Subject: Rotary attachment for our laser markers

Hello,

We sell laser markers to engraving shops and toolrooms. Customers keep asking for round work: rings, pens, tubes, small cups. We need a tilting rotary attachment with an 80 mm three-jaw scroll chuck that turns the work under the beam. We expect to sell 600 a year.

Work is 3 to 60 mm across, gripped from outside, and weighs up to 1 kg, with its centre of mass up to 5 mm off the axis. It should turn at up to 60 rpm and step by no more than 0.02 mm at the surface of a 60 mm piece. Run-out at the jaws should stay within 0.15 mm. Some pieces taper, so the operator must be able to tilt the chuck by hand, at least 12 degrees up and 4 degrees down, and lock it. The chuck is tightened on the machine, with up to 40 N m on its key, and the tilt must not slip.

The marking table has M6 threaded holes on a 50 mm grid. We have room for 280 mm length and 185 mm width, cable aside, and 150 mm height above the table at any tilt. One person lifts it on and off, so keep it under 6 kg. Soot and fine metal dust settle on everything.

Our cabinet already holds a 24 V driver for a two-phase stepper motor, set to 2.8 A a phase and 12,800 steps a turn. Its socket takes a GX16 four-pin plug and is about a metre from the table.

We want to pay no more than 400 euro each. The work would go to a small machine shop that runs lots of about 50. There is 2,000 euro for tooling in all, and one fitter assembles the units at a bench.

Please send us a proposal.

Regards,
Purchasing, laser marking

# The design

**What loads the head**

Engraving itself puts no force on the work. The motor accelerates the chuck and work, about 0.002 kg m² together. Reaching 60 rpm in 0.1 s takes 0.002 × 63 rad/s² = 0.13 N m. A 1 kg piece 5 mm off centre adds 0.05 N m.

The chuck key is the real load. Its 40 N m acts about a radial line of the chuck. It bends the spindle, and when the key lies level all of it tries to turn the tilt.

**How low the pivot can sit**

A frame that tilts to 90 degrees is tempting, but the motor would then hang straight down. Its rear end is 111 mm from the pivot, so the pivot would sit above 111 mm. With a 45 mm head radius the unit passes 150 mm even when level.

The brief asks for 12 degrees up and 4 down. I take 15 and 5, with the pivot 57 mm above the table. At 15 up the motor's lower rear edge clears the table by 1 mm. At 5 down the widest jaws clear it by 2 mm. A 6 mm pin in the head runs in an arc groove of one upright and stops the tilt at both ends.

**Motor behind the chuck, on one line**

A motor beside the spindle would shorten the unit. But it needs a belt or gears between the two, and 56 mm of motor plus about 45 mm of bearing housing pushes the uprights out to about 127 mm overall. In line, the unit is about 254 mm long at worst, which the table allows, and the uprights stand 70 mm apart.

Direct drive gives 360 / 12,800 = 0.028 degrees a step, or 0.015 mm at 30 mm radius, so no belt or gear is needed. I choose a NEMA 23 stepper with 2.3 N m holding torque. A 0.4 N m motor would turn the load, but 0.05 N m of imbalance would pull its 50-tooth rotor back by 0.14 degrees, or 0.07 mm at the surface. The larger motor gives way by about 0.013 mm.

**A spindle sized for the key**

A chuck on the motor's own 8 mm shaft fails: 40 N m over a section modulus of 50 mm³ is 800 MPa. The chuck therefore gets its own C45 spindle in two sealed 6003 bearings. The weakest section is the 17 mm nose at its keyway, with about 350 mm³ left, so the stress is about 115 MPa, against a yield of at least 305 for C45. Notches, the end screw's pull and fatigue are not in that sum and have to be worked out before release. The bearing centres are 23.5 mm apart, so each carries 40 / 0.0235 = 1.7 kN, against a static rating of about 3.2 kN.

A locknut draws the inner rings together over a spacer 0.1 mm shorter than the gap between the outer rings. This removes the play. A jaw coupling rated at 5 N m joins spindle and motor, so their four bearings need not line up perfectly.

**One drum carries everything**

The head is a drum 90 mm across with a journal at each end. A flat 35 mm behind the pivot is 56.6 mm tall on that diameter, just enough for the 56.4 mm motor. The bearings press into a bore through the drum, one from each end, and the coupling sits behind them.

The drum is 6061 aluminium, about 0.93 kg. In steel it would be 1.8 kg heavier and take the unit past 6 kg. Tilting is slow and occasional, so the journals run in plain bores, which saves two bearings.

**Locking the tilt**

A set screw pressing on the journal is the cheapest lock. At 5 kN on a 35 mm journal with friction of 0.15 it holds 2 × 0.15 × 5 × 17.5 = 26 N m, which is too little.

Instead, the near upright is split at pivot height and its upper half is a cap that works as a lever. Its front rests on a heel, held down with 10 kN by a screw 31 mm from the pivot. An M6 pinch screw 54 mm behind the pivot, tightened to 6 N m, pulls with 5 kN. The journal feels 5 × 85 / 31 = 13.7 kN, and the front screw must resist 8.7 kN, so the heel stays closed if both screws pull as reckoned. Tightening by torque scatters by more than that margin, so the pulls have to be measured. The pinch screw also bends the cap's 13 × 12 mm shoulder to about 175 MPa, and its fatigue is still to be worked out. The lock holds about 72 N m dry, or 48 with oil in it (friction 0.10). On a 25 mm journal the oily figure would be 34, so this side gets 35 mm. The other side needs no lock and has 25 mm.

Once the lock is freed, chuck and work pull the nose down with 2.3 N m, and a dropping head can trap fingers against the table. So a brass pad, hollowed to fit the drum, sits on four disc springs in a pocket of the base and presses on the drum from below with 540 N. It rubs at 45 mm radius, and the journals that take its push rub at 15 mm on average. Together they hold 0.15 × 0.54 × 60 = 4.9 N m dry, or 3.2 with oil in it. The 2.3 is for a short piece. Each 10 mm that 1 kg sits further out adds 0.1, so the buyer has to name the longest tube. The springs are squeezed by 1.4 mm in all, so 0.1 mm of wear costs only about 5% of the force.

Raising chuck and work then takes up to 2.3 + 4.9 = 7.2 N m. At the rim of a 54 mm knob that would be about 270 N, so a lever swings the head, with 72 N at 100 mm. It points to the rear, which keeps the hand away from the jaws.

A soft-tipped screw in the plain upright takes up the 0.2 mm end float and adds some drag.

**Cut from stock, around a bought chuck**

At 600 a year and 2,000 euro of tooling, a die for the drum is out of reach. A sand casting would still need every bore, flat and journal machined. So base, uprights, cap and lever are milled from plate, and drum, flange, spindle, spacer and tilt pad are turned from bar. This asks for plain outlines, drilled holes and few set-ups. The drum's bearing bore and motor centring are cut in one set-up, which keeps them in line. The plain upright's journal is greased against galling. The clamped one stays dry for grip, so the wear of aluminium on aluminium there is to be tested.

The chuck has a spiral scroll, bevel pinions and hardened jaws, which a small shop cannot make within 400 euro. It is bought complete, with reverse jaws and key. Motor, coupling, bearings, disc springs and fasteners are bought too.

**Table, cable and plug**

Four slots in the base, centred 144 mm apart across and 50 mm along, are long enough to take screws 150 mm apart. The motor's leads are spliced to a 1.5 m four-core cable with a GX16 plug. A nylon clip on the motor's rear holds the sheath, and a free loop follows the tilt. Nothing electrical passes through the spindle, so it turns endlessly.

**Assembly and service**

1. Bolt the flange, with its end washer in place, to the chuck.
2. Fit the stop pin and two circlips, which hold the outer rings apart, in the drum. Press the front bearing on the spindle and add the spacer. Press the spindle into the drum from the front and the second bearing from behind, then tighten the locknut.
3. Clamp the coupling to the spindle, screw on the motor, then clamp its hub.
4. Slide both uprights onto the journals. Snug the pinch screw so that the cap centres itself, then tighten the front screw.
5. Stack the four disc springs in the base's pocket, each turned over from the last, and lay the pad on them. Lower the head onto the base's dowels and screw the uprights on from below, which squeezes the springs.
6. Add the drag screw, the lever and the spindle's key. Fit the chuck with one M8 screw through its bore.

The chuck comes off by that same screw. The coupling's clamp screws are reached through 8 mm holes in base and drum.

**Check against the brief**

- Grip 3 to 60 mm: met, 2 to 27 with the standard jaws and 22 to 67 with the reverse jaws.
- Tilt: met, 15 up and 5 down.
- 40 N m on the key: to be tested. The lock holds 48 N m by calculation with oil in it, against 40 from the key and 2.3 from the weight of chuck and work, but this rests on an assumed friction and screw pull.
- 1 kg at 60 rpm: met by calculation, 0.18 N m needed against 1.15 rated.
- Step of 0.02 mm: 0.015 commanded. Microsteps are not perfectly even, so to be tested.
- Run-out of 0.15 mm: to be tested on each unit. The chuck alone may use 0.08.
- Size: met, 254 long, 164 wide and 133 high at the worst tilt, against 280, 185 and 150.
- Mass under 6 kg: first estimated at 4.9 kg, but the pieces add up to about 5.1, and to 5.4 with reverse jaws, key and cable. To be weighed.
- Table, driver and plug: met, with slots for M6 screws 150 by 50 mm apart, a 2.8 A two-phase motor, and a GX16 four-pin plug on 1.5 m of cable for about a metre.
- Dust: the spindle bearings are sealed but the tilt bores and the pad's pocket are open. To be tested.
- 400 euro: not costed. The bought chuck, stock material and plain tilt bores serve it. Quotes for lots of 50 have to be added up before release.
- Tooling and one fitter: no dies or moulds are needed, and assembly takes a press, a soldering iron, a heat gun and hand tools. Fixtures are not costed, and must be, against the 2,000 euro.

Weak spots I accept: there is no brake, so without power only the motor's slight detent holds the chuck. The tilt has no scale. The coupling screws can be reached only with the unit off the table, and the cap's front screw only with the uprights off the base.

One I do not accept untested: the head is nose-heavy, and when the lock is freed only friction keeps a loaded chuck from dropping and trapping fingers against the table. By calculation the pad and journals hold 3.2 N m with oil in them, against the 2.3 of chuck and work, but this too rests on an assumed friction, and on a short piece. It is to be tested before release, with the pad new, oily and worn. The instructions still ask for a hand on the lever whenever the lock is freed.

design.py (build123d, millimetres) builds the pieces and their assembly, and ends with product, the parts list, where each made piece names the folder of its shop programs. Its other words: bodies: what moves as one, the first standing still; joins: how the copies of a body hold; joints: a tree, each at 0 in the pose drawn; holds_by: the pair that keeps a setting, or hand, or load; flexible: thin and springy; stops: copies that meet at the end of a range; couples: gears, screws, belts and cables; cables: drawn only; order: each copy with the way it comes from, and how far; show: about six seconds of the product at work; stands: false if it is held, hung or bolted down; mounted: what a wall, door or bench holds; beside: lies by the product; yearly: how many are made in a year; spec: the ratings, loads, sizes and flows of such a product; drives: what moves each axis; tools: tool points with their payload; tolerances: datums, sizes and fits that matter, by piece. Part 1 of 2:

FILE: design.py
"""Tilting rotary attachment for a laser marker, with an 80 mm three-jaw scroll chuck."""

import math

from build123d import *


EDGE = 0.5  # chamfer of outside edges, and lead-in of bores and shaft ends
RUNNING = 0.05  # play of a running fit, taken off the shaft
PITCH = {3: 0.5, 4: 0.7, 5: 0.8, 6: 1, 8: 1.25}  # ISO coarse threads
CLEARANCE = {3: 3.4, 6: 6.6}  # ISO 273 holes
COUNTERBORE_D = 10.5  # for an M6 cap screw
COUNTERBORE_DEPTH = 6.5

# Base
AXIS_HEIGHT = 57
BASE_W = 164
BASE_T = 8
BASE_REAR = 62  # behind the pivot; the front edge lies one drum radius before it
GROOVE_DEPTH = 1.5  # the uprights stand in grooves
GROOVE_PLAY = 0.1
SLOT_W = 6.6  # for M6 table screws
SLOT_L = 14
SLOT_SPAN = 144
SLOT_PITCH = 50
FOOT_SCREW_PITCH = 56
FOOT_SCREW_L = 20
COUNTERSINK_D = 13.8  # ISO 10642 M6, 0.2 under the face
COUNTERSUNK_HEAD_D = 13.44
FOOT_THREAD = 16
DOWEL_D = 4  # lines up the two pivot bores
DOWEL_FIT = 0.02  # reamed so much under where a pin is pressed in, and over where it slides
DOWEL_L = 12
DOWEL_DEPTH = 9
KEY_HOLE_D = 8  # up through base and drum to the coupling's two clamp screws

# Uprights
DRUM_R = 45
UPRIGHT_T = 13
UPRIGHT_GAP = 70
SHOULDER_H = 13  # above the pivot
SHOULDER_R = 3.5
JOURNAL_D = 25
CLAMP_JOURNAL_D = 35  # behind the lever
SPLIT = 2
PINCH_AT = 54
PINCH_L = 20
PINCH_THREAD = 15
HEEL_AT, HEEL_L, HEEL_W, HEEL_R = -34, 18, 10, 2  # the pad inside the split on which the cap's front is seated
HEEL_DOWEL_AT, HEEL_DOWEL_IN = -39, 6  # keeps the cap flush with the upright
CAP_SLOT_L, CAP_SLOT_DEPTH = 4.6, 7  # takes that dowel, and lets the cap centre itself on the journal
FRONT_SCREW_AT = -31  # draws the cap onto the heel with 10 kN, and stays tight when the tilt is freed
FRONT_SCREW_L = 55
FRONT_THREAD = 14
TILT_RANGE = [-5, 15]  # at the stops, the widest jaws clear the table by 2 and the motor by 1
STOP_AT = 34  # under the pivot: a pin in the drum runs in an arc groove of the plain upright
STOP_D, STOP_L, STOP_OUT = 6, 16, 4
STOP_GROOVE_W, STOP_GROOVE_DEPTH = 6.6, 4.5
DRAG_AT = 34  # above the pivot
DRAG_L = 10  # brass-tipped set screw on the drum's end face
DRAG_TIP_D = 2.4
DRAG_TIP_L = 1.2

# Tilt pad: on disc springs in a pocket of the base, it rubs on the drum and holds the head when the lock is freed
PAD_AT = -21  # beside the drum's key holes
PAD_D, PAD_L = 18, 7
PAD_PLAY = 0.3
PAD_POCKET = 6
PAD_SPRINGS = 4  # DIN 2093 B 18 x 9.2 x 0.7, in series
PAD_SPRING_BORE, PAD_SPRING_T, PAD_SPRING_H = 9.2, 0.7, 0.85  # squeezed from 1.2 high, for 540 N

# Drum and lever
END_FLOAT = 0.2
FLAT_AT = 35  # both flats, from the pivot
FLAT_W = 60
CENTRE_D = 3.2  # centre hole in the flush journal
CENTRE_DEPTH = 5
CENTRE_MOUTH = 5
LEVER_L = 100  # from the pivot to the middle of the round end
LEVER_T = 12
LEVER_HUB_D, LEVER_END_D = 36, 13
LEVER_GAP = 0.3
LEVER_SEAT_D = 20
LEVER_SEAT_L = 11
LEVER_FLAT = 9  # from the axis to the flat under the set screw
LEVER_FLAT_W = 8
LEVER_SCREW_AT = 6  # from the lever's inner face
LEVER_SCREW_ANGLE = 20  # from the top toward the chuck; the arm rises as much toward the rear
LEVER_SCREW_L = 8

# Spindle; lengths along it count from the pivot toward the chuck
BEARING_BORE, BEARING_D, BEARING_W = 17, 35, 10  # 6003-2RS C3
BEARING_RING_D = 22.8
BEARINGS_AT = (24.5, 1)  # their back faces; they stand back to back, with two circlips between the outer rings
HOUSING_FIT = 0.02  # N7 in the drum
SEAT_FIT = 0.01  # the shaft is so much over under the front bearing (m5), and under in the rear one (h6)
PRELOAD = 0.1  # the spacer is so much shorter than the outer rings are apart; picked in steps of 0.02, it leaves no play and about 100 N
SPACER_PLAY = 0.1
ABUTMENT_D = 22  # collar and inner spacer
COLLAR_END = 37.5
CIRCLIP_T, CIRCLIP_GROOVE_D, CIRCLIP_GROOVE_W = 1.5, 37, 1.6  # DIN 472 35 x 1.5
CIRCLIP_B, CIRCLIP_LUG, CIRCLIP_GAP, CIRCLIP_HOLE = 3.4, 5.4, 6.8, 2.5
NUT_D, NUT_T, NUT_FACE_D, NUT_SLOT = 28, 5, 22.5, (4, 2)  # DIN 981 KM3
NUT_PITCH = 1
NUT_THREAD_END = -4.5  # the coupling stops on this shoulder
RELIEF_D, RELIEF_W = 15.4, 2
TAIL_D = 10  # for the coupling
TAIL_END = -12  # 2 short of the motor's shaft
NECK_GAP = 1
LOCATING = 0.02  # play of a hub's seat, taken off the shaft
KEY_W, KEY_L, KEY_SHAFT_DEPTH, KEY_HUB_DEPTH = 5, 16, 3, 2.3  # DIN 6885 A 5 x 5 x 16
KEY_AT = 48
END_SCREW_L = 16
END_THREAD = 15
WASHER_D, WASHER_BORE, WASHER_T = 23, 8.4, 4  # DIN 6340 M8

# Chuck flange
FLANGE_BACK = 52
FLANGE_T = 13
NECK_D = 46
NECK_R = 2
COLLAR_ROOM_D = 24  # the neck reaches over the spindle's collar
SPIGOT_H = 3
SPIGOT_PLAY = 0.01  # g7 in the chuck's H7 recess
RECESS_D, RECESS_DEPTH = 30, 2  # in the spigot, for the heads of the cover screws
WASHER_SEAT_D = 23.2  # centres the end washer
CHUCK_SCREW_L = 16

# Chuck: a K11-80, bought with its reverse jaws and its key; heights count from its back face
CHUCK_D = 80
CHUCK_L = 50
CHUCK_BORE = 16
CHUCK_CHAMFER = 2
REGISTER_D, REGISTER_DEPTH, MOUNT_CIRCLE = 55, 3.5, 66  # DIN 6350 recess with 3 x M6
MOUNT_THREAD = 12
CHUCK_CLOCK = 30  # of the first jaw, above the horizontal
ROOM_D = 54.8  # round the scroll
ROOM_TOP = 36.5
HUB_D = 28
GUIDE_W = 11
GUIDE_NECK = 7
GUIDE_FLOOR = 34
RIB_LOW, RIB_HIGH = 40.3, 47.3
MARK_D, MARK_DEPTH, MARK_PITCH = 1.2, 0.3, 2.2  # one, two or three dots number each jaw and the floor of its guide
GUIDE_MARK_AT = 37
COVER_T = 3
COVER_PLAY = 0.2
COVER_CIRCLE = 22
COVER_SCREW_L = 8
COVER_THREAD = 7
SKIRT_D = 37  # the cover's skirt backs the scroll
NOTCH_W = 12

# Scroll and pinions
SCROLL_D = 54.2
SCROLL_BACK = 29  # the face that runs on the cover's skirt
SCROLL_FLOAT = 0.1
SPIRAL_PITCH = 5
SPIRAL_START = 15.7  # radius of the rib's middle
SPIRAL_TURNS = 2.25  # it runs out at the scroll's rim
SPIRAL_ARCS = 8  # to a turn
SPIRAL_W = 2.4
SCROLL_CLOCK = 270  # of the spiral's inner end, from the first jaw
MODULE = 2.5
PRESSURE_ANGLE = 25
PINION_TEETH, SCROLL_TEETH = 7, 21
PINION_ADDENDUM, SCROLL_ADDENDUM, SCROLL_DEDENDUM = 0.85, 0.6, 1  # in modules
BACKLASH = 0.5
TOE, HEEL = 20, 28  # the pinion's teeth, from the chuck's axis; they end square
PINION_TIP_D = 21
PINION_NOSE_D = 8
PINION_NOSE_END = 9
KEEPER_AT = 34  # dog-point screw in the pinion's groove, from the chuck's axis
KEEPER_L, DOG_D, DOG_L, KEEPER_HEAD_D, KEEPER_HEAD_H = 8, 3.5, 2.5, 8.5, 2.7  # M5 x 8, low head
KEEPER_SEAT_D, KEEPER_SEAT_DEPTH = 9, 3.2
KEEPER_GROOVE_D, KEEPER_GROOVE_W = 17, 3.8

# The pinions' heads
PINION_AT = 20
PINION_D = 22
PINION_END = 40.5  # from the chuck's axis
PINION_MOUTH = 0.8  # chamfer of its bore
SOCKET = 8  # square, for the chuck key
SOCKET_DEPTH = 8
SOCKET_R = 0.6
SOCKET_PILOT_D, SOCKET_PILOT_DEPTH = 8.2, 9.5
SOCKET_MOUTH = 13
SOCKET_CLOCK = 45

# Jaws; x counts outward from the gripping face
JAW_OPEN = 8
JAW_CLOSED, JAW_WIDEST = 0.8, 13.5  # grips 2 to 27 outside and 23 to 70 inside, on two teeth a jaw or more
JAW_L = 30
JAW_NECK = 6.4
JAW_STEPS = (3, 9, 15)  # above the chuck's face
JAW_RISERS = ((21.5, 30), (9.5, 20))  # x and radius of the faces that grip from inside
REVERSE_RISERS = ((10, 24), (20, 34))  # the reverse jaws' hollow faces grip 22 to 67 from outside
TREAD_RELIEF_L, TREAD_RELIEF = 5, 1  # each tread dips toward its riser
JAW_CHAMFER = 1
JAW_NOSE_L = 3
SERRATION_W, SERRATION_DEPTH = 1, 0.5
RISER_SERRATIONS = (0.8, 3)  # above the step
NOSE_SERRATIONS = (-9, -5, -1, 3, 7, 11)  # above the chuck's face
JAW_TEETH = 6
TOOTH_W = 2.4
TOOTH_OUTER_R, TOOTH_INNER_R = 14, 28  # they fit the spiral's tightest and widest turn
TOOTH_PLAY = 0.3  # over the guide's floor and over the spiral

# The reverse jaws and the chuck key lie on the table behind the unit
SPARES_AT, SPARES_PITCH = (20, 135), 15
CHUCK_KEY_AT = (10, 185)
CHUCK_KEY_D, CHUCK_KEY_L, CHUCK_KEY_SQUARE_L, CHUCK_KEY_PLAY = 12, 65, 12, 0.1
TOMMY_D, TOMMY_L, TOMMY_AT = 6, 80, 58

# Stepper motor, NEMA 23
MOTOR_W = 56.4
MOTOR_L = 76
MOTOR_FLANGE_T = 5
MOTOR_FRONT_L, MOTOR_REAR_L = 10, 11.5
MOTOR_NOTCH_AT, MOTOR_NOTCH_R, MOTOR_CORNER_R = 18, 5, 3
MOTOR_HOLE_PITCH, MOTOR_HOLE_D = 47.14, 5.1
MOTOR_PILOT_D, MOTOR_PILOT_H = 38.1, 1.6
MOTOR_SHAFT_D, MOTOR_SHAFT_L = 8, 21
MOTOR_SCREW_L = 14
MOTOR_THREAD = 11
PASSAGE_D = 38.2  # in the drum: centres the pilot, and lets the rear bearing and the locknut's socket in
ROTOR_D, ROTOR_TEETH, AIR_GAP, MAGNET_T = 34.6, 50, 0.2, 3
POLES, POLE_W, SHOE_W, SHOE_T, YOKE_AT = 8, 5.5, 11, 2, 23.5
COIL_W, COIL_END, COIL_TOP = 12, 3.5, 23
CAP_ROOM_D, CAP_WALL, CAP_BOSS_D = 48, 3, 26
MOTOR_BEARING_D, MOTOR_BEARING_W, MOTOR_BEARING_AT = 22, 7, (-8, -73.5)
WAVE_WASHER_T = 0.5
TIE_RADIUS, TIE_ANGLE, TIE_L, TIE_SUNK = 27.6, 30, 68, 2.6
LEAD_D, LEAD_PITCH, LEAD_DROP = 1.5, 2, 18.5
LEAD_BOARD, LEAD_BOARD_AT = (16, 8, 1), -69
GROMMET, GROMMET_RIM = (10, 4), 2

# Jaw coupling
COUPLING_D, COUPLING_L, COUPLING_HUB_L = 25, 26, 8.5
COUPLING_CLAW, SPIDER_D, SPIDER_BORE = 30, 13, 9  # claw in degrees
COUPLING_PLAY = 0.5  # end play, at each side of the spider
COUPLING_SLIT = 1
COUPLING_SCREW_AT, COUPLING_SCREW_SEAT, COUPLING_SCREW_L = 8, 3.5, 10

# Strain relief on the motor's back: a nylon P-clip 7 squeezes the glue-lined shrink sleeve over splice and sheath
CLIP_SCREW_AT, CLIP_SCREW_L, CLIP_THREAD = (23.5, -14), 10, 8.5  # M4, in the rear cap
CLIP_D, CLIP_W, CLIP_T, CLIP_BEND, CLIP_GAP = 7, 10, 1.2, 1, 0.2
CLIP_HOLE_D, CLIP_HOLE_AT, CLIP_END = 4.4, 11.5, 16.5
SLEEVE_D, SLEEVE_L, SLEEVE_OUT = 7.6, 21, 6  # it ends so far past the clip's middle
LEAD_BEND = 6

# Plug, GX16-4, on the table beside the unit
PLUG_AT = (106, 52)
PLUG_L, PLUG_BODY_D, PLUG_RING_D, PLUG_SLEEVE_D, PLUG_THREAD = 39, 17, 19, 12.9, 16
PLUG_STOP, PLUG_RING_AT, PLUG_CIRCLE, PLUG_PIN_D = 10.5, 3.5, 7.6, 1.5
CABLE_D = 6
CABLE_LOOP_AT = (76, 132, 10)  # far end of the loop that follows the tilt
CORE_L = 11  # stripped of the sheath, in the plug

# Sizes that follow
BASE_L = DRUM_R + BASE_REAR
BASE_MIDDLE = BASE_REAR - BASE_L / 2
UPRIGHT_X = (UPRIGHT_GAP + UPRIGHT_T) / 2
OUTSIDE_X = UPRIGHT_GAP / 2 + UPRIGHT_T
FOOT_Z = BASE_T - GROOVE_DEPTH
FOOT = FOOT_Z - AXIS_HEIGHT
FOOT_SCREWS = (BASE_MIDDLE - FOOT_SCREW_PITCH / 2, BASE_MIDDLE + FOOT_SCREW_PITCH / 2)
DRUM_END = (UPRIGHT_GAP - END_FLOAT) / 2
LEVER_FACE = OUTSIDE_X + LEVER_GAP
PAD_Z = BASE_T - PAD_POCKET + PAD_SPRINGS * PAD_SPRING_H
STOP_ANGLES = [270 - tilt + way * math.degrees((STOP_GROOVE_W - STOP_D) / 2 / STOP_AT) for tilt, way in zip(TILT_RANGE, (-1, 1))]  # centres of the groove's ends
FRONT_AT, REAR_AT = BEARINGS_AT
INNER_RINGS_AT = (FRONT_AT - PRELOAD / 2, REAR_AT + PRELOAD / 2)
SPACER_L = FRONT_AT - REAR_AT - BEARING_W - PRELOAD
COLLAR_AT = INNER_RINGS_AT[0] + BEARING_W
RELIEF = (REAR_AT - RELIEF_W / 2, REAR_AT + RELIEF_W / 2)
CIRCLIPS_AT = (FRONT_AT - CIRCLIP_T, REAR_AT + BEARING_W)
CIRCLIP_GROOVES_AT = (CIRCLIPS_AT[0], CIRCLIPS_AT[1] + CIRCLIP_T - CIRCLIP_GROOVE_W)  # the preload seats each clip on its groove's inner flank
KEY_HOLES = [(COUPLING_SCREW_AT, COUPLING_HUB_L / 2 - NUT_THREAD_END), (-COUPLING_SCREW_AT, COUPLING_L - COUPLING_HUB_L / 2 - NUT_THREAD_END)]
NECK_BACK = FLAT_AT + NECK_GAP
CHUCK_BACK = FLANGE_BACK + FLANGE_T
NOSE_END = CHUCK_BACK - WASHER_T - EDGE
HUB_END = REGISTER_DEPTH + COVER_T
SKIRT_END = SCROLL_BACK - SCROLL_FLOAT
SPIRAL_TOP = ROOM_TOP - SCROLL_FLOAT
SPIRAL_BASE_R = SPIRAL_PITCH / math.tau  # the spiral is the involute of this circle
PITCH_CONE = math.atan2(PINION_TEETH, SCROLL_TEETH)
CONE_DISTANCE = MODULE * math.hypot(PINION_TEETH, SCROLL_TEETH) / 2
JAW_W = GUIDE_W - RUNNING
JAW_LAND = 2 * JAW_CLOSED * math.tan(math.radians(60))  # the three lands meet when closed
JAW_TIP, JAW_FOOT = GUIDE_FLOOR + TOOTH_PLAY, SPIRAL_TOP + TOOTH_PLAY
JAW_GROOVE = (RIB_LOW - RUNNING / 2, RIB_HIGH + RUNNING / 2)
JAW_ANGLES = (0, 120, 240)
PINION_ANGLES = (60, 180, 300)
STATOR_L = MOTOR_L - MOTOR_FRONT_L - MOTOR_REAR_L
CONTACT_END = PLUG_STOP + 5
LEADS_X = [(k - 1.5) * LEAD_PITCH for k in range(4)]

UP = (Align.CENTER, Align.CENTER, Align.MIN)
DOWN = (Align.CENTER, Align.CENTER, Align.MAX)


def polar(radius, degrees):
    return radius * math.cos(math.radians(degrees)), radius * math.sin(math.radians(degrees))


def drill_depth(size, thread):
    """A blind tapped hole is drilled three pitches past its thread."""
    return thread + 3 * PITCH[size]


def hole(d, depth):
    """A plain hole down from each current location."""
    Cylinder(d / 2, depth, align=DOWN, mode=Mode.SUBTRACT)


def mouth(d, size=EDGE):
    """A 45 degree lead-in on a hole at each current location."""
    Cone(d / 2, d / 2 + size, size, align=DOWN, mode=Mode.SUBTRACT)


def tapped_hole(size, thread):
    hole(size, thread)
    hole(size - PITCH[size], drill_depth(size, thread))


def section(points, plane=Plane.XZ):
    """Half a turned section from (radius, height) corners."""
    with BuildSketch(plane) as sketch:
        Polygon(*points, align=None)
    return sketch.sketch


def end_edges(part, axis=Axis.Z):
    """The outlines of a plate's two broad faces."""
    faces = part.faces().filter_by(axis).sort_by(axis)
    return faces[0].outer_wire().edges() + faces[-1].outer_wire().edges()


# Frame


def make_base():
    with BuildPart() as base:
        with BuildSketch():
            with Locations((0, BASE_MIDDLE)):
                Rectangle(BASE_W, BASE_L)
        extrude(amount=BASE_T)
        chamfer(end_edges(base), EDGE)
        with BuildSketch():
            with Locations((0, BASE_MIDDLE)), GridLocations(SLOT_SPAN, SLOT_PITCH, 2, 2):
                SlotOverall(SLOT_L, SLOT_W)
        extrude(amount=BASE_T, mode=Mode.SUBTRACT)
        chamfer([e for w in base.faces().sort_by(Axis.Z)[-1].inner_wires() for e in w.edges()], EDGE)
        with Locations((0, BASE_MIDDLE, BASE_T)), GridLocations(2 * UPRIGHT_X, 0, 2, 1):
            Box(UPRIGHT_T + GROOVE_PLAY, BASE_L, GROOVE_DEPTH, align=DOWN, mode=Mode.SUBTRACT)
            hole(DOWEL_D - DOWEL_FIT, BASE_T)
        with Locations(Location((0, BASE_MIDDLE, 0), (180, 0, 0))), GridLocations(2 * UPRIGHT_X, FOOT_SCREW_PITCH, 2, 2):
            hole(CLEARANCE[6], BASE_T)
            mouth(CLEARANCE[6], (COUNTERSINK_D - CLEARANCE[6]) / 2)
        with Locations(*[(x, y, BASE_T) for x, y in KEY_HOLES]):
            hole(KEY_HOLE_D, BASE_T)
        with Locations((PAD_AT, 0, BASE_T)):
            hole(PAD_D + PAD_PLAY, PAD_POCKET)
    return base.part


def make_tilt_pad():
    """The springs push on z = 0; the hollow top fits the drum."""
    with BuildPart() as pad:
        Cylinder(PAD_D / 2, PAD_L, align=UP)
        chamfer(pad.edges().sort_by(Axis.Z)[0], EDGE)
        with Locations(Location((0, 0, AXIS_HEIGHT - PAD_Z), (0, 90, 0))):
            Cylinder(DRUM_R + RUNNING / 2, 2 * PAD_D, mode=Mode.SUBTRACT)
    return pad.part


def upright_outline(low, high):
    """The uprights' outline about the pivot, between two heights; x points to the motor."""
    with BuildSketch() as outline:
        with Locations((-DRUM_R, FOOT)):
            Rectangle(BASE_L, -FOOT, align=Align.MIN)
        Rectangle(BASE_REAR, SHOULDER_H, align=Align.MIN)
        Circle(DRUM_R)
        fillet(outline.vertices().filter_by_position(Axis.Y, SHOULDER_H - 1, SHOULDER_H + 1).sort_by(Axis.X)[0], SHOULDER_R)
        with Locations((-DRUM_R, low)):
            Rectangle(BASE_L, high - low, align=Align.MIN, mode=Mode.INTERSECT)
    return outline.sketch


def on_edge(along, height, facing):
    """A place in the middle of an upright's thickness, on a face that looks up (1) or down (-1)."""
    return Location((along, height, UPRIGHT_T / 2), (-90 * facing, 0, 0))


def pivot_bore(d):
    with Locations((0, 0, UPRIGHT_T), Location((0, 0, 0), (180, 0, 0))):
        hole(d, UPRIGHT_T)
        mouth(d)


def foot_holes():
    with Locations(*[on_edge(at, FOOT, -1) for at in FOOT_SCREWS]):
        tapped_hole(6, FOOT_THREAD)
    with Locations(on_edge(BASE_MIDDLE, FOOT, -1)):
        hole(DOWEL_D + DOWEL_FIT, DOWEL_DEPTH)


def make_plain_upright():
    with BuildPart() as upright:
        extrude(upright_outline(FOOT, DRUM_R + 1), amount=UPRIGHT_T)
        chamfer(end_edges(upright), EDGE)
        pivot_bore(JOURNAL_D)
        foot_holes()
        with Locations((0, DRAG_AT, UPRIGHT_T)):
            hole(5, UPRIGHT_T)
            mouth(5)
        with BuildSketch():
            with BuildLine() as arc:
                CenterArc((0, 0), STOP_AT, STOP_ANGLES[1], STOP_ANGLES[0] - STOP_ANGLES[1])
            SlotArc(arc.wire(), STOP_GROOVE_W)
        extrude(amount=STOP_GROOVE_DEPTH, dir=(0, 0, 1), mode=Mode.SUBTRACT)
    return upright.part


def make_clamp_upright():
    with BuildPart() as upright:
        extrude(upright_outline(FOOT, -SPLIT / 2), amount=UPRIGHT_T)
        chamfer(end_edges(upright), EDGE)
        with BuildSketch(Plane(on_edge(HEEL_AT, -SPLIT / 2, 1))):
            RectangleRounded(HEEL_L, HEEL_W, HEEL_R)
        extrude(amount=SPLIT)
        pivot_bore(CLAMP_JOURNAL_D)
        foot_holes()
        with Locations(on_edge(PINCH_AT, -SPLIT / 2, 1)):
            tapped_hole(6, PINCH_THREAD)
        with Locations(on_edge(HEEL_DOWEL_AT, SPLIT / 2, 1)):
            hole(DOWEL_D - DOWEL_FIT, HEEL_DOWEL_IN)
        with Locations(on_edge(FRONT_SCREW_AT, FOOT, -1)):
            hole(CLEARANCE[6], SPLIT / 2 - FOOT)
            hole(COUNTERBORE_D, COUNTERBORE_DEPTH)
    return upright.part


def make_clamp_cap():
    with BuildPart() as cap:
        extrude(upright_outline(SPLIT / 2, DRUM_R + 1), amount=UPRIGHT_T)
        chamfer(end_edges(cap), EDGE)
        pivot_bore(CLAMP_JOURNAL_D)
        with Locations(on_edge(PINCH_AT, SHOULDER_H, 1)):
            hole(CLEARANCE[6], SHOULDER_H)
            hole(COUNTERBORE_D, COUNTERBORE_DEPTH)
        with Locations(on_edge(FRONT_SCREW_AT, SPLIT / 2, -1)):
            tapped_hole(6, FRONT_THREAD)
        with BuildSketch(Plane(on_edge(HEEL_DOWEL_AT, SPLIT / 2, -1))):
            SlotOverall(CAP_SLOT_L, DOWEL_D + RUNNING)
        extrude(amount=-CAP_SLOT_DEPTH, mode=Mode.SUBTRACT)
    return cap.part


# Tilting head


def step_up(radius, at, way):
    """The two corners of a chamfered shaft end or shoulder whose metal lies toward way."""
    return [(radius - EDGE, at), (radius, at + way * EDGE)][::way]


def drum_profile():
    """(radius, x) from the lever's end to the flush journal."""
    seat, clamped, journal = ((d - RUNNING) / 2 for d in (LEVER_SEAT_D, CLAMP_JOURNAL_D, JOURNAL_D))
    return [*step_up(seat, -LEVER_FACE - LEVER_SEAT_L, 1), (seat, -LEVER_FACE), *step_up(clamped, -LEVER_FACE, 1), (clamped, -DRUM_END),
            *step_up(DRUM_R, -DRUM_END, 1), *step_up(DRUM_R, DRUM_END, -1), (journal, DRUM_END), *step_up(journal, OUTSIDE_X, -1)]


def make_drum():
    profile = drum_profile()
    with BuildPart() as drum:
        revolve(section([(x, r) for r, x in [(0, profile[0][1]), *profile, (0, OUTSIDE_X)]], Plane.XY), Axis.X)
        with Locations(Location((OUTSIDE_X, 0, 0), (0, 90, 0))):
            hole(CENTRE_D, CENTRE_DEPTH)
            mouth(CENTRE_D, (CENTRE_MOUTH - CENTRE_D) / 2)
        front, rear = Location((0, -FLAT_AT, 0), (90, 0, 0)), Location((0, FLAT_AT, 0), (-90, 0, 0))
        with Locations(front, rear):
            Box(FLAT_W, 2 * DRUM_R, DRUM_R, align=UP, mode=Mode.SUBTRACT)
        with Locations(front):
            hole(BEARING_D - HOUSING_FIT, FLAT_AT - REAR_AT)
            mouth(BEARING_D - HOUSING_FIT)
            with Locations(*[(0, 0, at - FLAT_AT) for at in CIRCLIP_GROOVES_AT]):
                Cylinder(CIRCLIP_GROOVE_D / 2, CIRCLIP_GROOVE_W, align=UP, mode=Mode.SUBTRACT)
        with Locations(rear):  # NEMA 23 face
            hole(PASSAGE_D, FLAT_AT + REAR_AT)
            mouth(PASSAGE_D)
            with Locations((0, 0, -FLAT_AT - REAR_AT)):
                mouth(BEARING_D - HOUSING_FIT)
            with GridLocations(MOTOR_HOLE_PITCH, MOTOR_HOLE_PITCH, 2, 2):
                tapped_hole(4, MOTOR_THREAD)
        with Locations(*KEY_HOLES):
            hole(KEY_HOLE_D, DRUM_R)
        with Locations(Location((DRUM_END, 0, -STOP_AT), (0, 90, 0))):
            hole(STOP_D - DOWEL_FIT, STOP_L - STOP_OUT)
        with Locations(Rot(LEVER_SCREW_ANGLE, 0, 0) * Pos(-LEVER_FACE - LEVER_SCREW_AT, 0, LEVER_FLAT)):
            Box(LEVER_FLAT_W, LEVER_SEAT_D, LEVER_SEAT_D, align=UP, mode=Mode.SUBTRACT)
    return drum.part


def make_lever():
    """The inner face lies on z = 0; the arm runs along +y and the screw hole looks along +x."""
    hub, end = LEVER_HUB_D / 2, LEVER_END_D / 2
    lean = math.degrees(math.asin((hub - end) / LEVER_L))
    (hub_x, hub_y), (end_x, end_y) = polar(hub, lean), polar(end, lean)
    with BuildPart() as lever:
        with BuildSketch():
            with BuildLine():
                ThreePointArc((-hub_x, hub_y), (0, -hub), (hub_x, hub_y))
                Line((hub_x, hub_y), (end_x, LEVER_L + end_y))
                ThreePointArc((end_x, LEVER_L + end_y), (0, LEVER_L + end), (-end_x, LEVER_L + end_y))
                Line((-end_x, LEVER_L + end_y), (-hub_x, hub_y))
            make_face()
        extrude(amount=LEVER_T)
        chamfer(end_edges(lever), EDGE)
        with Locations((0, 0, LEVER_T), Location((0, 0, 0), (180, 0, 0))):
            hole(LEVER_SEAT_D, LEVER_T)
            mouth(LEVER_SEAT_D)
        with Locations(Location((hub, 0, LEVER_SCREW_AT), (0, 90, 0))):
            hole(6, hub)
    return lever.part


# Spindle


def spindle_profile():
    """(radius, z) from the tail to the nose; z = 0 is the pivot."""
    tail, thread, rear, front = (TAIL_D - LOCATING) / 2, BEARING_BORE / 2, (BEARING_BORE - SEAT_FIT) / 2, (BEARING_BORE + SEAT_FIT) / 2
    collar, nose = ABUTMENT_D / 2, (BEARING_BORE - LOCATING) / 2
    return [*step_up(tail, TAIL_END, 1), (tail, NUT_THREAD_END), *step_up(thread, NUT_THREAD_END, 1), (thread, RELIEF[0]),
            *[(RELIEF_D / 2, z) for z in RELIEF], *step_up(rear, RELIEF[1], 1), (rear, FRONT_AT - EDGE), (front, FRONT_AT), (front, COLLAR_AT),
            *step_up(collar, COLLAR_AT, 1), *step_up(collar, COLLAR_END, -1), (nose, COLLAR_END), *step_up(nose, NOSE_END, -1)]


def make_spindle():
    with BuildPart() as spindle:
        revolve(section([(0, TAIL_END), *spindle_profile(), (0, NOSE_END)]), Axis.Z)
        with Locations((0, 0, NOSE_END)):
            tapped_hole(8, END_THREAD)
        with BuildSketch(Plane.YZ.offset(BEARING_BORE / 2 - KEY_SHAFT_DEPTH)):
            with Locations((0, KEY_AT)):
                SlotOverall(KEY_L, KEY_W, rotation=90)
        extrude(amount=KEY_W, mode=Mode.SUBTRACT)
    return spindle.part


def ring(outside, bore, length, edge=0.0):
    with BuildPart() as sleeve:
        Cylinder(outside / 2, length, align=UP)
        if edge:
            chamfer(sleeve.edges().filter_by(GeomType.CIRCLE), edge)
        Hole(bore / 2)
    return sleeve.part


def make_inner_spacer():
    return ring(ABUTMENT_D, BEARING_BORE + SPACER_PLAY, SPACER_L, EDGE)


def flange_profile():
    """(radius, z) from the neck's end to the spigot; z = 0 meets the chuck."""
    neck, rim, spigot = NECK_D / 2, CHUCK_D / 2, (REGISTER_D - SPIGOT_PLAY) / 2
    return [*step_up(neck, NECK_BACK - CHUCK_BACK, 1), (neck, -FLANGE_T), *step_up(rim, -FLANGE_T, 1), *step_up(rim, 0, -1),
            (spigot, 0), *step_up(spigot, SPIGOT_H, -1)]


def make_chuck_flange():
    back = NECK_BACK - CHUCK_BACK
    with BuildPart() as flange:
        revolve(section([(0, back), *flange_profile(), (0, SPIGOT_H)]), Axis.Z)
        fillet(flange.edges().filter_by_position(Axis.Z, -FLANGE_T, -FLANGE_T).sort_by(SortBy.RADIUS)[0], NECK_R)
        with Locations((0, 0, SPIGOT_H)):
            hole(RECESS_D, RECESS_DEPTH)
            mouth(RECESS_D)
            hole(WASHER_SEAT_D, SPIGOT_H + WASHER_T)
        with Locations((0, 0, SPIGOT_H - RECESS_DEPTH)):
            mouth(WASHER_SEAT_D)
        with Locations(Location((0, 0, back), (180, 0, 0))):
            hole(COLLAR_ROOM_D, COLLAR_END - NECK_BACK)
            mouth(COLLAR_ROOM_D)
            hole(BEARING_BORE, -back)
            with Locations((0, 0, NECK_BACK - COLLAR_END)):
                mouth(BEARING_BORE)
            Box(BEARING_BORE / 2 + KEY_HUB_DEPTH, KEY_W, -back, align=(Align.MIN, Align.CENTER, Align.MAX), mode=Mode.SUBTRACT)
        with Locations(Location((0, 0, -FLANGE_T), (180, 0, 0))), PolarLocations(MOUNT_CIRCLE / 2, 3):
            hole(CLEARANCE[6], FLANGE_T)
            hole(COUNTERBORE_D, COUNTERBORE_DEPTH)
    return flange.part


# Chuck


def radial(angle):
    """On the chuck's axis at the pinions' height, z pointing outward and x toward the jaws."""
    return Location(Plane((0, 0, PINION_AT), x_dir=(0, 0, 1), z_dir=(*polar(1, angle), 0)))


def marks(number):
    """A row of dots at each current location."""
    with GridLocations(0, MARK_PITCH, 1, number):
        Cone(0, MARK_D / 2, MARK_DEPTH, align=DOWN, mode=Mode.SUBTRACT)


def make_chuck_body():
    rim, bore = CHUCK_D / 2, CHUCK_BORE / 2
    with BuildPart() as body:
        revolve(section([(REGISTER_D / 2, EDGE), (REGISTER_D / 2 + EDGE, 0), *step_up(rim, 0, 1), (rim, CHUCK_L - CHUCK_CHAMFER),
                         (rim - CHUCK_CHAMFER, CHUCK_L), (bore, CHUCK_L), (bore, HUB_END), *step_up((HUB_D - RUNNING) / 2, HUB_END, 1),
                         ((HUB_D - RUNNING) / 2, ROOM_TOP), (ROOM_D / 2, ROOM_TOP), (ROOM_D / 2, HUB_END), (REGISTER_D / 2, HUB_END)]), Axis.Z)
        for number, angle in enumerate(JAW_ANGLES, 1):
            with BuildSketch(Plane.YZ.rotated((0, 0, angle))):
                with Locations((0, (GUIDE_FLOOR + CHUCK_L) / 2)):
                    Rectangle(GUIDE_W, CHUCK_L - GUIDE_FLOOR)
                with Locations((0, (RIB_LOW + RIB_HIGH) / 2)), GridLocations(GUIDE_W, 0, 2, 1):
                    Rectangle(GUIDE_W - GUIDE_NECK, RIB_HIGH - RIB_LOW, mode=Mode.SUBTRACT)
            extrude(amount=rim, mode=Mode.SUBTRACT)
            with Locations(Rot(0, 0, angle) * Pos(GUIDE_MARK_AT, 0, GUIDE_FLOOR)):
                marks(number)
        with Locations(*[radial(angle) * Pos(0, 0, rim) for angle in PINION_ANGLES]):
            hole(PINION_D, rim - TOE)
            chamfer([edge for wire in body.faces().sort_by(SortBy.AREA)[-1].inner_wires() for edge in wire.edges()], PINION_MOUTH)
            hole(PINION_NOSE_D, rim)
        with Locations(Rot(180, 0, 0)):
            with PolarLocations(MOUNT_CIRCLE / 2, 3):
                tapped_hole(6, MOUNT_THREAD)
            with PolarLocations(KEEPER_AT, 3, start_angle=PINION_ANGLES[0]):
                hole(5, PINION_AT)
                hole(KEEPER_SEAT_D, KEEPER_SEAT_DEPTH)
        with Locations(Location((0, 0, HUB_END), (180, 0, 0))), PolarLocations(COVER_CIRCLE / 2, 3):
            tapped_hole(3, COVER_THREAD)
    return body.part


def make_chuck_cover():
    rim, skirt, bore = (REGISTER_D - COVER_PLAY) / 2, SKIRT_D / 2, (HUB_D + COVER_PLAY) / 2
    with BuildPart() as cover:
        revolve(section([(CHUCK_BORE / 2, REGISTER_DEPTH), *step_up(rim, REGISTER_DEPTH, 1), *step_up(rim, HUB_END, -1), (skirt, HUB_END),
                         *step_up(skirt, SKIRT_END, -1), (bore + EDGE, SKIRT_END), (bore, SKIRT_END - EDGE), (bore, HUB_END), (CHUCK_BORE / 2, HUB_END)]), Axis.Z)
        with Locations((0, 0, HUB_END)), PolarLocations(COVER_CIRCLE / 2, 3):
            hole(CLEARANCE[3], COVER_T)
        with Locations((0, 0, PINION_AT - NOTCH_W / 2)), PolarLocations(skirt, 3, start_angle=PINION_ANGLES[0]):
            Box(skirt, NOTCH_W, SKIRT_END, align=UP, mode=Mode.SUBTRACT)  # clears a pinion's nose
    return cover.part


def spiral(degrees, offset=0.0):
    """A point beside the middle of the scroll's rib, so far round from its inner end."""
    x, y = polar(SPIRAL_START + offset + SPIRAL_PITCH * degrees / 360, degrees)
    dx, dy = polar(SPIRAL_BASE_R, degrees + 90)
    return x + dx, y + dy


def cone_slope(modules):
    """Rise over radius of the scroll's cone that lies so many modules deeper than its pitch cone."""
    return math.tan(PITCH_CONE + math.atan(modules * MODULE / CONE_DISTANCE))


def scroll_gap_half(radius, rise):
    """Half the width of a gap between the scroll's teeth, at a radius and a height over the pinions' axes."""
    along = radius * math.cos(PITCH_CONE) + rise * math.sin(PITCH_CONE)
    depth = rise * math.cos(PITCH_CONE) - radius * math.sin(PITCH_CONE)
    return math.pi * MODULE / 4 * along / CONE_DISTANCE + BACKLASH / 2 - depth * math.tan(math.radians(PRESSURE_ANGLE))


def make_scroll():
    rim, bore, tip = SCROLL_D / 2, HUB_D / 2, cone_slope(-SCROLL_ADDENDUM)
    with BuildPart() as gap:
        for radius in (TOE - 1, rim + 1):
            rises = (radius * cone_slope(SCROLL_DEDENDUM), radius * cone_slope(-1))
            flank = [(scroll_gap_half(radius, rise), PINION_AT + rise) for rise in rises]
            with BuildSketch(Plane.YZ.offset(radius)):
                Polygon(*flank, *[(-y, z) for y, z in flank[::-1]], align=None)
        loft(ruled=True)
    step, end = 360 / SPIRAL_ARCS, 360 * SPIRAL_TURNS
    with BuildPart() as scroll:
        revolve(section([(bore, SCROLL_BACK), (TOE, SCROLL_BACK), (TOE, PINION_AT + TOE * tip), (rim, PINION_AT + rim * tip),
                         (rim, GUIDE_FLOOR), (bore, GUIDE_FLOOR)]), Axis.Z)
        with PolarLocations(0, SCROLL_TEETH, start_angle=PINION_ANGLES[0] - SCROLL_CLOCK):
            add(gap.part, mode=Mode.SUBTRACT)
        with BuildSketch(Plane.XY.offset(GUIDE_FLOOR)):
            with BuildLine():
                for side in (-SPIRAL_W / 2, SPIRAL_W / 2):
                    for k in range(round(SPIRAL_ARCS * SPIRAL_TURNS)):
                        ThreePointArc(*[spiral((k + part) * step, side) for part in (0, 0.5, 1)])
                for at, way in ((0, 1), (end, -1)):
                    SagittaArc(spiral(at, SPIRAL_W / 2), spiral(at, -SPIRAL_W / 2), way * SPIRAL_W / 2)
            make_face()
            Circle(rim, mode=Mode.INTERSECT)
        extrude(amount=SPIRAL_TOP - GUIDE_FLOOR, dir=(0, 0, 1))
    return scroll.part


def pinion_flank(z):
    """Base, pitch and tip point of the involute flank of a gap about +x, in the section at z."""
    pitch_r = MODULE * PINION_TEETH / 2 / math.cos(PITCH_CONE)  # of the spur gear on the back cone
    base_r = pitch_r * math.cos(math.radians(PRESSURE_ANGLE))
    involute = lambda r: math.tan(math.acos(base_r / r)) - math.acos(base_r / r)
    points = []
    for r in (base_r, pitch_r + MODULE / 8, pitch_r + 1.1 * MODULE):
        half = math.pi * MODULE / 4 / pitch_r + involute(r) - involute(pitch_r)
        points.append(polar(z * math.tan(PITCH_CONE + math.atan((r - pitch_r) / CONE_DISTANCE)), math.degrees(half / math.cos(PITCH_CONE))))
    return points


def pinion_profile():
    """(radius, z) from the nose to the head; z = 0 is the chuck's axis."""
    nose, head, slope = (PINION_NOSE_D - RUNNING) / 2, (PINION_D - RUNNING) / 2, cone_slope(PINION_ADDENDUM)
    tip, groove = PINION_TIP_D / 2, (KEEPER_AT - KEEPER_GROOVE_W / 2, KEEPER_AT + KEEPER_GROOVE_W / 2)
    return [*step_up(nose, PINION_NOSE_END, 1), (nose, TOE), (TOE * slope, TOE), (tip, tip / slope), (tip, HEEL), (head, HEEL + head - tip),
            (head, groove[0]), (KEEPER_GROOVE_D / 2, groove[0]), (KEEPER_GROOVE_D / 2, groove[1]), (head, groove[1]), *step_up(head, PINION_END, -1)]


def make_pinion():
    with BuildPart() as gap:
        for z in (TOE - 1, HEEL):
            with BuildSketch(Plane.XY.offset(z)):
                with BuildLine():
                    flank = ThreePointArc(*pinion_flank(z))
                    other = ThreePointArc(*[(x, -y) for x, y in pinion_flank(z)])
                    TangentArc(flank @ 0, other @ 0, tangent=-(flank % 0))
                    Polyline(flank @ 1, (PINION_D, 0), other @ 1)
                make_face()
        loft(ruled=True)
    with BuildPart() as pinion:
        revolve(section([(0, PINION_NOSE_END), *pinion_profile(), (0, PINION_END)]), Axis.Z)
        with PolarLocations(0, PINION_TEETH, start_angle=180 / PINION_TEETH - SOCKET_CLOCK):
            add(gap.part, mode=Mode.SUBTRACT)
        with Locations((0, 0, PINION_END)):
            hole(SOCKET_PILOT_D, SOCKET_PILOT_DEPTH)
            mouth(SOCKET_PILOT_D, (SOCKET_MOUTH - SOCKET_PILOT_D) / 2)
        with BuildSketch(Plane.XY.offset(PINION_END)):
            RectangleRounded(SOCKET, SOCKET, SOCKET_R)
        extrude(amount=-SOCKET_DEPTH, mode=Mode.SUBTRACT)
    return pinion.part


def jaw_teeth(number):
    """The middles of a jaw's teeth; each jaw's lie a third of a pitch further out than the last one's."""
    first = SPIRAL_START - JAW_OPEN - SPIRAL_PITCH / 2 + SPIRAL_PITCH * (JAW_ANGLES[number - 1] - SCROLL_CLOCK) / 360
    return [first + k * SPIRAL_PITCH for k in range(JAW_TEETH)]


def jaw_outline():
    half, land = JAW_W / 2, JAW_LAND / 2
    return [(0, -land), (JAW_NOSE_L, -half), (JAW_L, -half), (JAW_L, half), (JAW_NOSE_L, half), (0, land)]


def jaw(number, reverse=False):
    """The steps of a standard jaw fall outward, and those of a reverse jaw inward."""
    top, way = CHUCK_L + JAW_STEPS[-1], -1 if reverse else 1
    with BuildPart() as piece:
        with BuildSketch(Plane.XY.offset(JAW_FOOT)):
            Polygon(*jaw_outline(), align=None)
        extrude(amount=top - JAW_FOOT)
        chamfer(piece.faces().sort_by(Axis.Z)[-1].edges().sort_by(Axis.X)[:-1], EDGE)
        with BuildSketch(Plane.XY.offset(JAW_TIP)):
            for at in jaw_teeth(number):
                with BuildSketch(mode=Mode.PRIVATE) as tooth:
                    with Locations((at, 0)):
                        Rectangle(SPIRAL_PITCH, JAW_W)
                    with Locations((at + TOOTH_W / 2 - TOOTH_OUTER_R, SPIRAL_BASE_R)):
                        Circle(TOOTH_OUTER_R, mode=Mode.INTERSECT)
                    with Locations((at - TOOTH_W / 2 - TOOTH_INNER_R, SPIRAL_BASE_R)):
                        Circle(TOOTH_INNER_R, mode=Mode.SUBTRACT)
                add(tooth.sketch)
            Polygon(*jaw_outline(), align=None, mode=Mode.INTERSECT)
        extrude(amount=JAW_FOOT - JAW_TIP)
        with Locations((JAW_L / 2, 0, JAW_GROOVE[0])), GridLocations(0, JAW_W, 1, 2):
            Box(JAW_L, JAW_W - JAW_NECK, JAW_GROOVE[1] - JAW_GROOVE[0], align=UP, mode=Mode.SUBTRACT)
        for (at, radius), low, high in zip(REVERSE_RISERS if reverse else JAW_RISERS, JAW_STEPS, JAW_STEPS[1:]):
            floor, edge, end = CHUCK_L + low, CHUCK_L + high, -JAW_NOSE_L if reverse else 2 * JAW_L
            with BuildSketch(Plane.XZ):
                Polygon(*[(at, floor - TREAD_RELIEF), (at + way * TREAD_RELIEF_L, floor), (end, floor), (end, edge),
                          (at - way * JAW_CHAMFER, edge), (at, edge - JAW_CHAMFER)][::way], align=None)
                with Locations(*[(at, floor + rise + SERRATION_W / 2) for rise in RISER_SERRATIONS]):
                    Rectangle(2 * SERRATION_DEPTH, SERRATION_W)
            centre = Axis((at - radius, 0, 0), (0, 0, 1))
            revolve(piece.pending_faces.pop().rotate(centre, -45), centre, 90, mode=Mode.SUBTRACT)
        with Locations(*[(0, 0, CHUCK_L + rise) for rise in NOSE_SERRATIONS]):
            Box(2 * SERRATION_DEPTH, JAW_W, SERRATION_W, align=UP, mode=Mode.SUBTRACT)
        chamfer(piece.edges().filter_by(Axis.Y).group_by(Axis.X)[-1].sort_by(Axis.Z)[-1], JAW_CHAMFER)
        with Locations(Location((JAW_L, 0, (RIB_HIGH + CHUCK_L) / 2), (0, 90, 0))):
            marks(number)
    return piece.part


def make_jaw_1():
    return jaw(1)


def make_jaw_2():
    return jaw(2)


def make_jaw_3():
    return jaw(3)


def make_reverse_jaw_1():
    return jaw(1, reverse=True)


def make_reverse_jaw_2():
    return jaw(2, reverse=True)


def make_reverse_jaw_3():
    return jaw(3, reverse=True)


def make_chuck_key():
    """The square's tip lies on z = 0."""
    radius, square = CHUCK_KEY_D / 2, SOCKET - CHUCK_KEY_PLAY
    with BuildPart() as key:
        revolve(section([(0, CHUCK_KEY_SQUARE_L), *step_up(radius, CHUCK_KEY_SQUARE_L, 1), *step_up(radius, CHUCK_KEY_L, -1), (0, CHUCK_KEY_L)]), Axis.Z)
        with BuildSketch():
            RectangleRounded(square, square, 2 * SOCKET_R)
        extrude(amount=CHUCK_KEY_SQUARE_L)
        with Locations(Location((0, 0, TOMMY_AT), (0, 90, 0))):
            Cylinder(TOMMY_D / 2, TOMMY_L)
        chamfer(key.edges().filter_by(GeomType.CIRCLE).filter_by(lambda e: abs(e.arc_center.X) > CHUCK_KEY_D) + key.edges().group_by(Axis.Z)[0], EDGE)
    return key.part


# Motor; its flange's face lies on z = 0 and the shaft points to +z


def motor_outline():
    with BuildSketch() as outline:
        Rectangle(MOTOR_W, 2 * MOTOR_NOTCH_AT)
        Rectangle(2 * MOTOR_NOTCH_AT, MOTOR_W)
        fillet(outline.vertices().group_by(lambda v: round(math.hypot(v.X, v.Y)))[0], MOTOR_NOTCH_R)
        fillet(outline.vertices().group_by(lambda v: round(math.hypot(v.X, v.Y)))[-1], MOTOR_CORNER_R)
    return outline.sketch


def tie_places():
    return PolarLocations(TIE_RADIUS, 4, start_angle=TIE_ANGLE)


def make_motor_front_cap():
    with BuildPart() as cap:
        with BuildSketch():
            RectangleRounded(MOTOR_W, MOTOR_W, MOTOR_CORNER_R)
        extrude(amount=-MOTOR_FLANGE_T)
        extrude(motor_outline(), amount=MOTOR_FRONT_L, dir=(0, 0, -1))
        Cylinder(MOTOR_PILOT_D / 2, MOTOR_PILOT_H, align=UP)
        Hole(MOTOR_SHAFT_D / 2 + EDGE)
        with GridLocations(MOTOR_HOLE_PITCH, MOTOR_HOLE_PITCH, 2, 2):
            hole(MOTOR_HOLE_D, MOTOR_FLANGE_T)
        with Locations((0, 0, -MOTOR_FRONT_L)):
            add(ring(CAP_ROOM_D, CAP_BOSS_D, MOTOR_FRONT_L - CAP_WALL), mode=Mode.SUBTRACT)
            Cylinder(MOTOR_BEARING_D / 2, MOTOR_FRONT_L + MOTOR_BEARING_AT[0] + MOTOR_BEARING_W, align=UP, mode=Mode.SUBTRACT)
            with tie_places():
                Cylinder(1.5, MOTOR_FRONT_L - CAP_WALL, align=UP, mode=Mode.SUBTRACT)
    return cap.part


def make_motor_stator():
    bore = ROTOR_D / 2 + AIR_GAP
    with BuildPart() as stator:
        with BuildSketch(Plane.XY.offset(-MOTOR_FRONT_L)):
            add(motor_outline())
            RegularPolygon(YOKE_AT, POLES, major_radius=False, rotation=180 / POLES, mode=Mode.SUBTRACT)
            with PolarLocations(bore + SHOE_T, POLES):
                Rectangle(YOKE_AT - bore, POLE_W, align=(Align.MIN, Align.CENTER))
                Rectangle(2 * SHOE_T, SHOE_W, align=(Align.MAX, Align.CENTER))
            Circle(bore, mode=Mode.SUBTRACT)
            with PolarLocations(0, POLES), PolarLocations(bore, 4, start_angle=-540 / ROTOR_TEETH, angular_range=1440 / ROTOR_TEETH):
                Rectangle(1.2, 1.1, mode=Mode.SUBTRACT)
            with tie_places():
                Circle(CLEARANCE[3] / 2, mode=Mode.SUBTRACT)
        extrude(amount=STATOR_L, dir=(0, 0, -1))
    return stator.part


def make_motor_coil():
    inner = ROTOR_D / 2 + AIR_GAP + SHOE_T
    with BuildPart() as coil:
        with BuildSketch(Plane.YZ.offset(inner)):
            with Locations((0, -MOTOR_FRONT_L - STATOR_L / 2)):
                RectangleRounded(COIL_W, STATOR_L + 2 * COIL_END, COIL_END)
                Rectangle(POLE_W, STATOR_L, mode=Mode.SUBTRACT)
        extrude(amount=COIL_TOP - inner)
    return coil.part


def make_motor_rear_cap():
    face = MOTOR_REAR_L - MOTOR_L
    with BuildPart() as cap:
        with BuildSketch(Plane.XY.offset(-MOTOR_L)):
            add(motor_outline())
            Circle(MOTOR_SHAFT_D / 2 + EDGE, mode=Mode.SUBTRACT)
            with tie_places():
                Circle(CLEARANCE[3] / 2, mode=Mode.SUBTRACT)
            with Locations((0, -LEAD_DROP)):
                SlotOverall(*GROMMET, mode=Mode.SUBTRACT)
        extrude(amount=MOTOR_REAR_L)
        with Locations((0, 0, CAP_WALL - MOTOR_L)):
            add(ring(CAP_ROOM_D, CAP_BOSS_D, MOTOR_REAR_L), mode=Mode.SUBTRACT)
        with Locations((0, 0, face)):
            hole(MOTOR_BEARING_D, face - MOTOR_BEARING_AT[1] + WAVE_WASHER_T)
        with Locations((0, 0, -MOTOR_L)), tie_places():
            Cylinder(3, TIE_SUNK, align=UP, mode=Mode.SUBTRACT)
        with Locations(Location((*CLIP_SCREW_AT, -MOTOR_L), (180, 0, 0))):
            tapped_hole(4, CLIP_THREAD)
    return cap.part


def make_motor_rotor():
    half, middle = (STATOR_L - MAGNET_T) / 2, -MOTOR_FRONT_L - STATOR_L / 2
    with BuildPart() as rotor:
        revolve(section([(0, MOTOR_BEARING_AT[1]), (MOTOR_SHAFT_D / 2, MOTOR_BEARING_AT[1]), *step_up(MOTOR_SHAFT_D / 2, MOTOR_SHAFT_L, -1), (0, MOTOR_SHAFT_L)]), Axis.Z)
        with Locations((0, 0, MOTOR_BEARING_AT[1] + MOTOR_BEARING_W)):
            Cylinder(MOTOR_SHAFT_D / 2 + 1.5, MOTOR_BEARING_AT[0] - MOTOR_BEARING_AT[1] - MOTOR_BEARING_W, align=UP)
        with Locations((0, 0, middle)):
            Cylinder(ROTOR_D / 2 - SHOE_T, MAGNET_T)
        for way in (0, 1):  # the two toothed halves stand half a tooth apart
            with BuildSketch(Plane.XY.offset(middle + MAGNET_T / 2 - way * (half + MAGNET_T))):
                Circle(ROTOR_D / 2)
                with PolarLocations(ROTOR_D / 2, ROTOR_TEETH, start_angle=way * 180 / ROTOR_TEETH):
                    Rectangle(1.6, 1.1, mode=Mode.SUBTRACT)
            extrude(amount=half)
    return rotor.part


def make_motor_bearing():
    return ring(MOTOR_BEARING_D, MOTOR_SHAFT_D + RUNNING, MOTOR_BEARING_W, 0.3)

def make_motor_wave_washer():
    return ring(MOTOR_BEARING_D - EDGE, MOTOR_BEARING_D - 6, WAVE_WASHER_T)


def make_motor_tie_screw():
    with BuildPart() as screw:
        Cylinder(2.75, 2.2, align=UP)
        fillet(screw.edges().sort_by(Axis.Z)[-1], 1)
        Cylinder(1.5, TIE_L, align=DOWN)
        with Locations((0, 0, 2.2)), PolarLocations(0, 2, angular_range=180):
            Box(3, 0.7, 1.4, align=DOWN, mode=Mode.SUBTRACT)
    return screw.part


def make_motor_lead_board():
    with BuildPart() as board:
        with Locations((0, -LEAD_DROP, MOTOR_REAR_L - MOTOR_L - COIL_END)):
            Box(*LEAD_BOARD, align=DOWN)
    return board.part


def make_motor_grommet():
    with BuildPart() as grommet:
        with BuildSketch(Plane.XY.offset(-MOTOR_L)):
            with Locations((0, -LEAD_DROP)):
                SlotOverall(*GROMMET)
        extrude(amount=CAP_WALL)
        for height, amount in ((-MOTOR_L, -GROMMET_RIM), (CAP_WALL - MOTOR_L, GROMMET_RIM / 2)):
            with BuildSketch(Plane.XY.offset(height)):
                with Locations((0, -LEAD_DROP)):
                    SlotOverall(*[size + GROMMET_RIM for size in GROMMET])
            extrude(amount=amount)
        with Locations(*[(x, -LEAD_DROP, LEAD_BOARD_AT) for x in LEADS_X]):
            hole(LEAD_D, MOTOR_REAR_L)
    return grommet.part


# Coupling, strain relief and plug


def sectors(outside, bore, count, width, start):
    """Ring sectors, each width degrees wide."""
    with BuildSketch() as sketch:
        with PolarLocations(0, count, start_angle=start):
            Polygon((0, 0), polar(outside, -width / 2), polar(outside, width / 2), align=None)
        Circle(outside / 2, mode=Mode.INTERSECT)
        Circle(bore / 2, mode=Mode.SUBTRACT)
    return sketch.sketch


def coupling_screw_place():
    return Location((COUPLING_SCREW_AT, COUPLING_SCREW_SEAT, COUPLING_HUB_L / 2), (-90, 0, 0))


def coupling_hub(bore):
    with BuildPart() as hub:
        add(ring(COUPLING_D, bore, COUPLING_HUB_L))
        extrude(sectors(COUPLING_D, SPIDER_D + EDGE, 3, COUPLING_CLAW, 60), amount=COUPLING_L - COUPLING_HUB_L - COUPLING_PLAY, dir=(0, 0, 1))
        Box(COUPLING_D, COUPLING_SLIT, COUPLING_HUB_L, align=(Align.MIN, Align.CENTER, Align.MIN), mode=Mode.SUBTRACT)
        with Locations(coupling_screw_place()):
            Cylinder(3, COUPLING_D, align=UP, mode=Mode.SUBTRACT)
            hole(CLEARANCE[3], COUPLING_SCREW_SEAT)
            hole(3, COUPLING_D)
    return hub.part


def make_coupling_spindle_hub():
    return coupling_hub(TAIL_D)


def make_coupling_motor_hub():
    return coupling_hub(MOTOR_SHAFT_D)


def make_coupling_spider():
    length = COUPLING_L - 2 * (COUPLING_HUB_L + COUPLING_PLAY)
    with BuildPart() as spider:
        add(ring(SPIDER_D, SPIDER_BORE, length))
        extrude(sectors(COUPLING_D, SPIDER_BORE, 6, 60 - COUPLING_CLAW, 30), amount=length, dir=(0, 0, 1))
    return spider.part


def make_cable_clip():
    """The lower leg lies on z = 0; the cable runs along y."""
    loop, bend = (CLIP_D + CLIP_T) / 2, CLIP_BEND + CLIP_T / 2
    middle, upper = loop + CLIP_T / 2, 1.5 * CLIP_T + CLIP_GAP
    fall = math.degrees(math.asin((middle - upper - bend) / (loop + bend)))
    root = polar(loop + bend, fall)[0]
    with BuildPart() as clip:
        with BuildLine(Plane.XZ) as path:
            Line((CLIP_END, CLIP_T / 2), (0, CLIP_T / 2))
            CenterArc((0, middle), loop, -90, -270 - fall)
            CenterArc((root, upper + bend), bend, 180 - fall, 90 + fall)
            Line((root, upper), (CLIP_END, upper))
        with BuildSketch(Plane((CLIP_END, 0, CLIP_T / 2), x_dir=(0, 1, 0), z_dir=(-1, 0, 0))):
            Rectangle(CLIP_W, CLIP_T)
        sweep(path=path.line)
        with Locations((CLIP_HOLE_AT, 0, CLIP_D)):
            hole(CLIP_HOLE_D, CLIP_D)
        fillet(clip.edges().filter_by(Axis.Z).group_by(Axis.X)[-1], 0.4 * CLIP_W)
    return clip.part


def make_splice_sleeve():
    return ring(SLEEVE_D, CABLE_D, SLEEVE_L)


def make_plug_body():
    """The front end lies on z = 0 and the cable leaves along +z."""
    back, sleeve, body, clamp = PLUG_STOP + 3.7, PLUG_SLEEVE_D / 2, PLUG_BODY_D / 2, CABLE_D / 2 + 2
    with BuildPart() as plug:
        revolve(section([(sleeve - 0.7, 0), (sleeve, 0), (sleeve, PLUG_STOP), (sleeve + 0.7, PLUG_STOP), (sleeve + 0.7, PLUG_STOP + 1.5),
                         (sleeve, PLUG_STOP + 1.5), (sleeve, back), (body, back), (body, PLUG_L - 11), (clamp, PLUG_L - 8), (clamp, PLUG_L),
                         (sleeve - 2, PLUG_L), (sleeve - 2, PLUG_L - 10), (sleeve - 0.7, PLUG_L - 12)]), Axis.Z)
        with Locations((0, sleeve, 0)):
            Box(1.8, 0.9, PLUG_STOP, align=UP)  # the key
        with Locations((0, 0, PLUG_L)):  # the cable clamp
            Box(PLUG_BODY_D, 5, 6, align=DOWN)
            Cylinder(clamp, 6, align=DOWN)
            hole(CABLE_D, 6)
            Box(PLUG_BODY_D, 1, 6, align=DOWN, mode=Mode.SUBTRACT)
        with Locations(*[Location((side * (body - 1.8), 2.5, PLUG_L - 3), (-90, 0, 0)) for side in (-1, 1)]):
            Cylinder(1.5, 1.2, align=UP)
            Cylinder(1, 5, align=DOWN)
    return plug.part


def make_plug_ring():
    with BuildPart() as nut:
        with BuildSketch(Plane.XY.offset(PLUG_RING_AT)):
            Circle(PLUG_RING_D / 2)
            with PolarLocations(PLUG_RING_D / 2, 30):
                Rectangle(0.7, 0.8, mode=Mode.SUBTRACT)
        extrude(amount=PLUG_STOP + 3.6 - PLUG_RING_AT)
        Cylinder(PLUG_THREAD / 2, PLUG_STOP + 1.5, align=UP, mode=Mode.SUBTRACT)
        Hole(PLUG_SLEEVE_D / 2 + 0.1)
    return nut.part


def make_plug_insert():
    with BuildPart() as insert:
        with BuildSketch():
            Circle(PLUG_SLEEVE_D / 2 - 0.7)
            with PolarLocations(PLUG_CIRCLE / 2, 4, start_angle=45):
                Circle(PLUG_PIN_D / 2 + 0.35, mode=Mode.SUBTRACT)
        extrude(amount=PLUG_STOP + 2)
    return insert.part


def make_plug_contact():
    return ring(PLUG_PIN_D + 0.7, PLUG_PIN_D, CONTACT_END)


# Standard parts


def shank(d, length):
    """(radius, z) of a screw's shank under z = 0, from the tip."""
    point = min(0.12 * d, 0.6)
    return [(0, -length), (d / 2 - point, -length), (d / 2, point - length)]
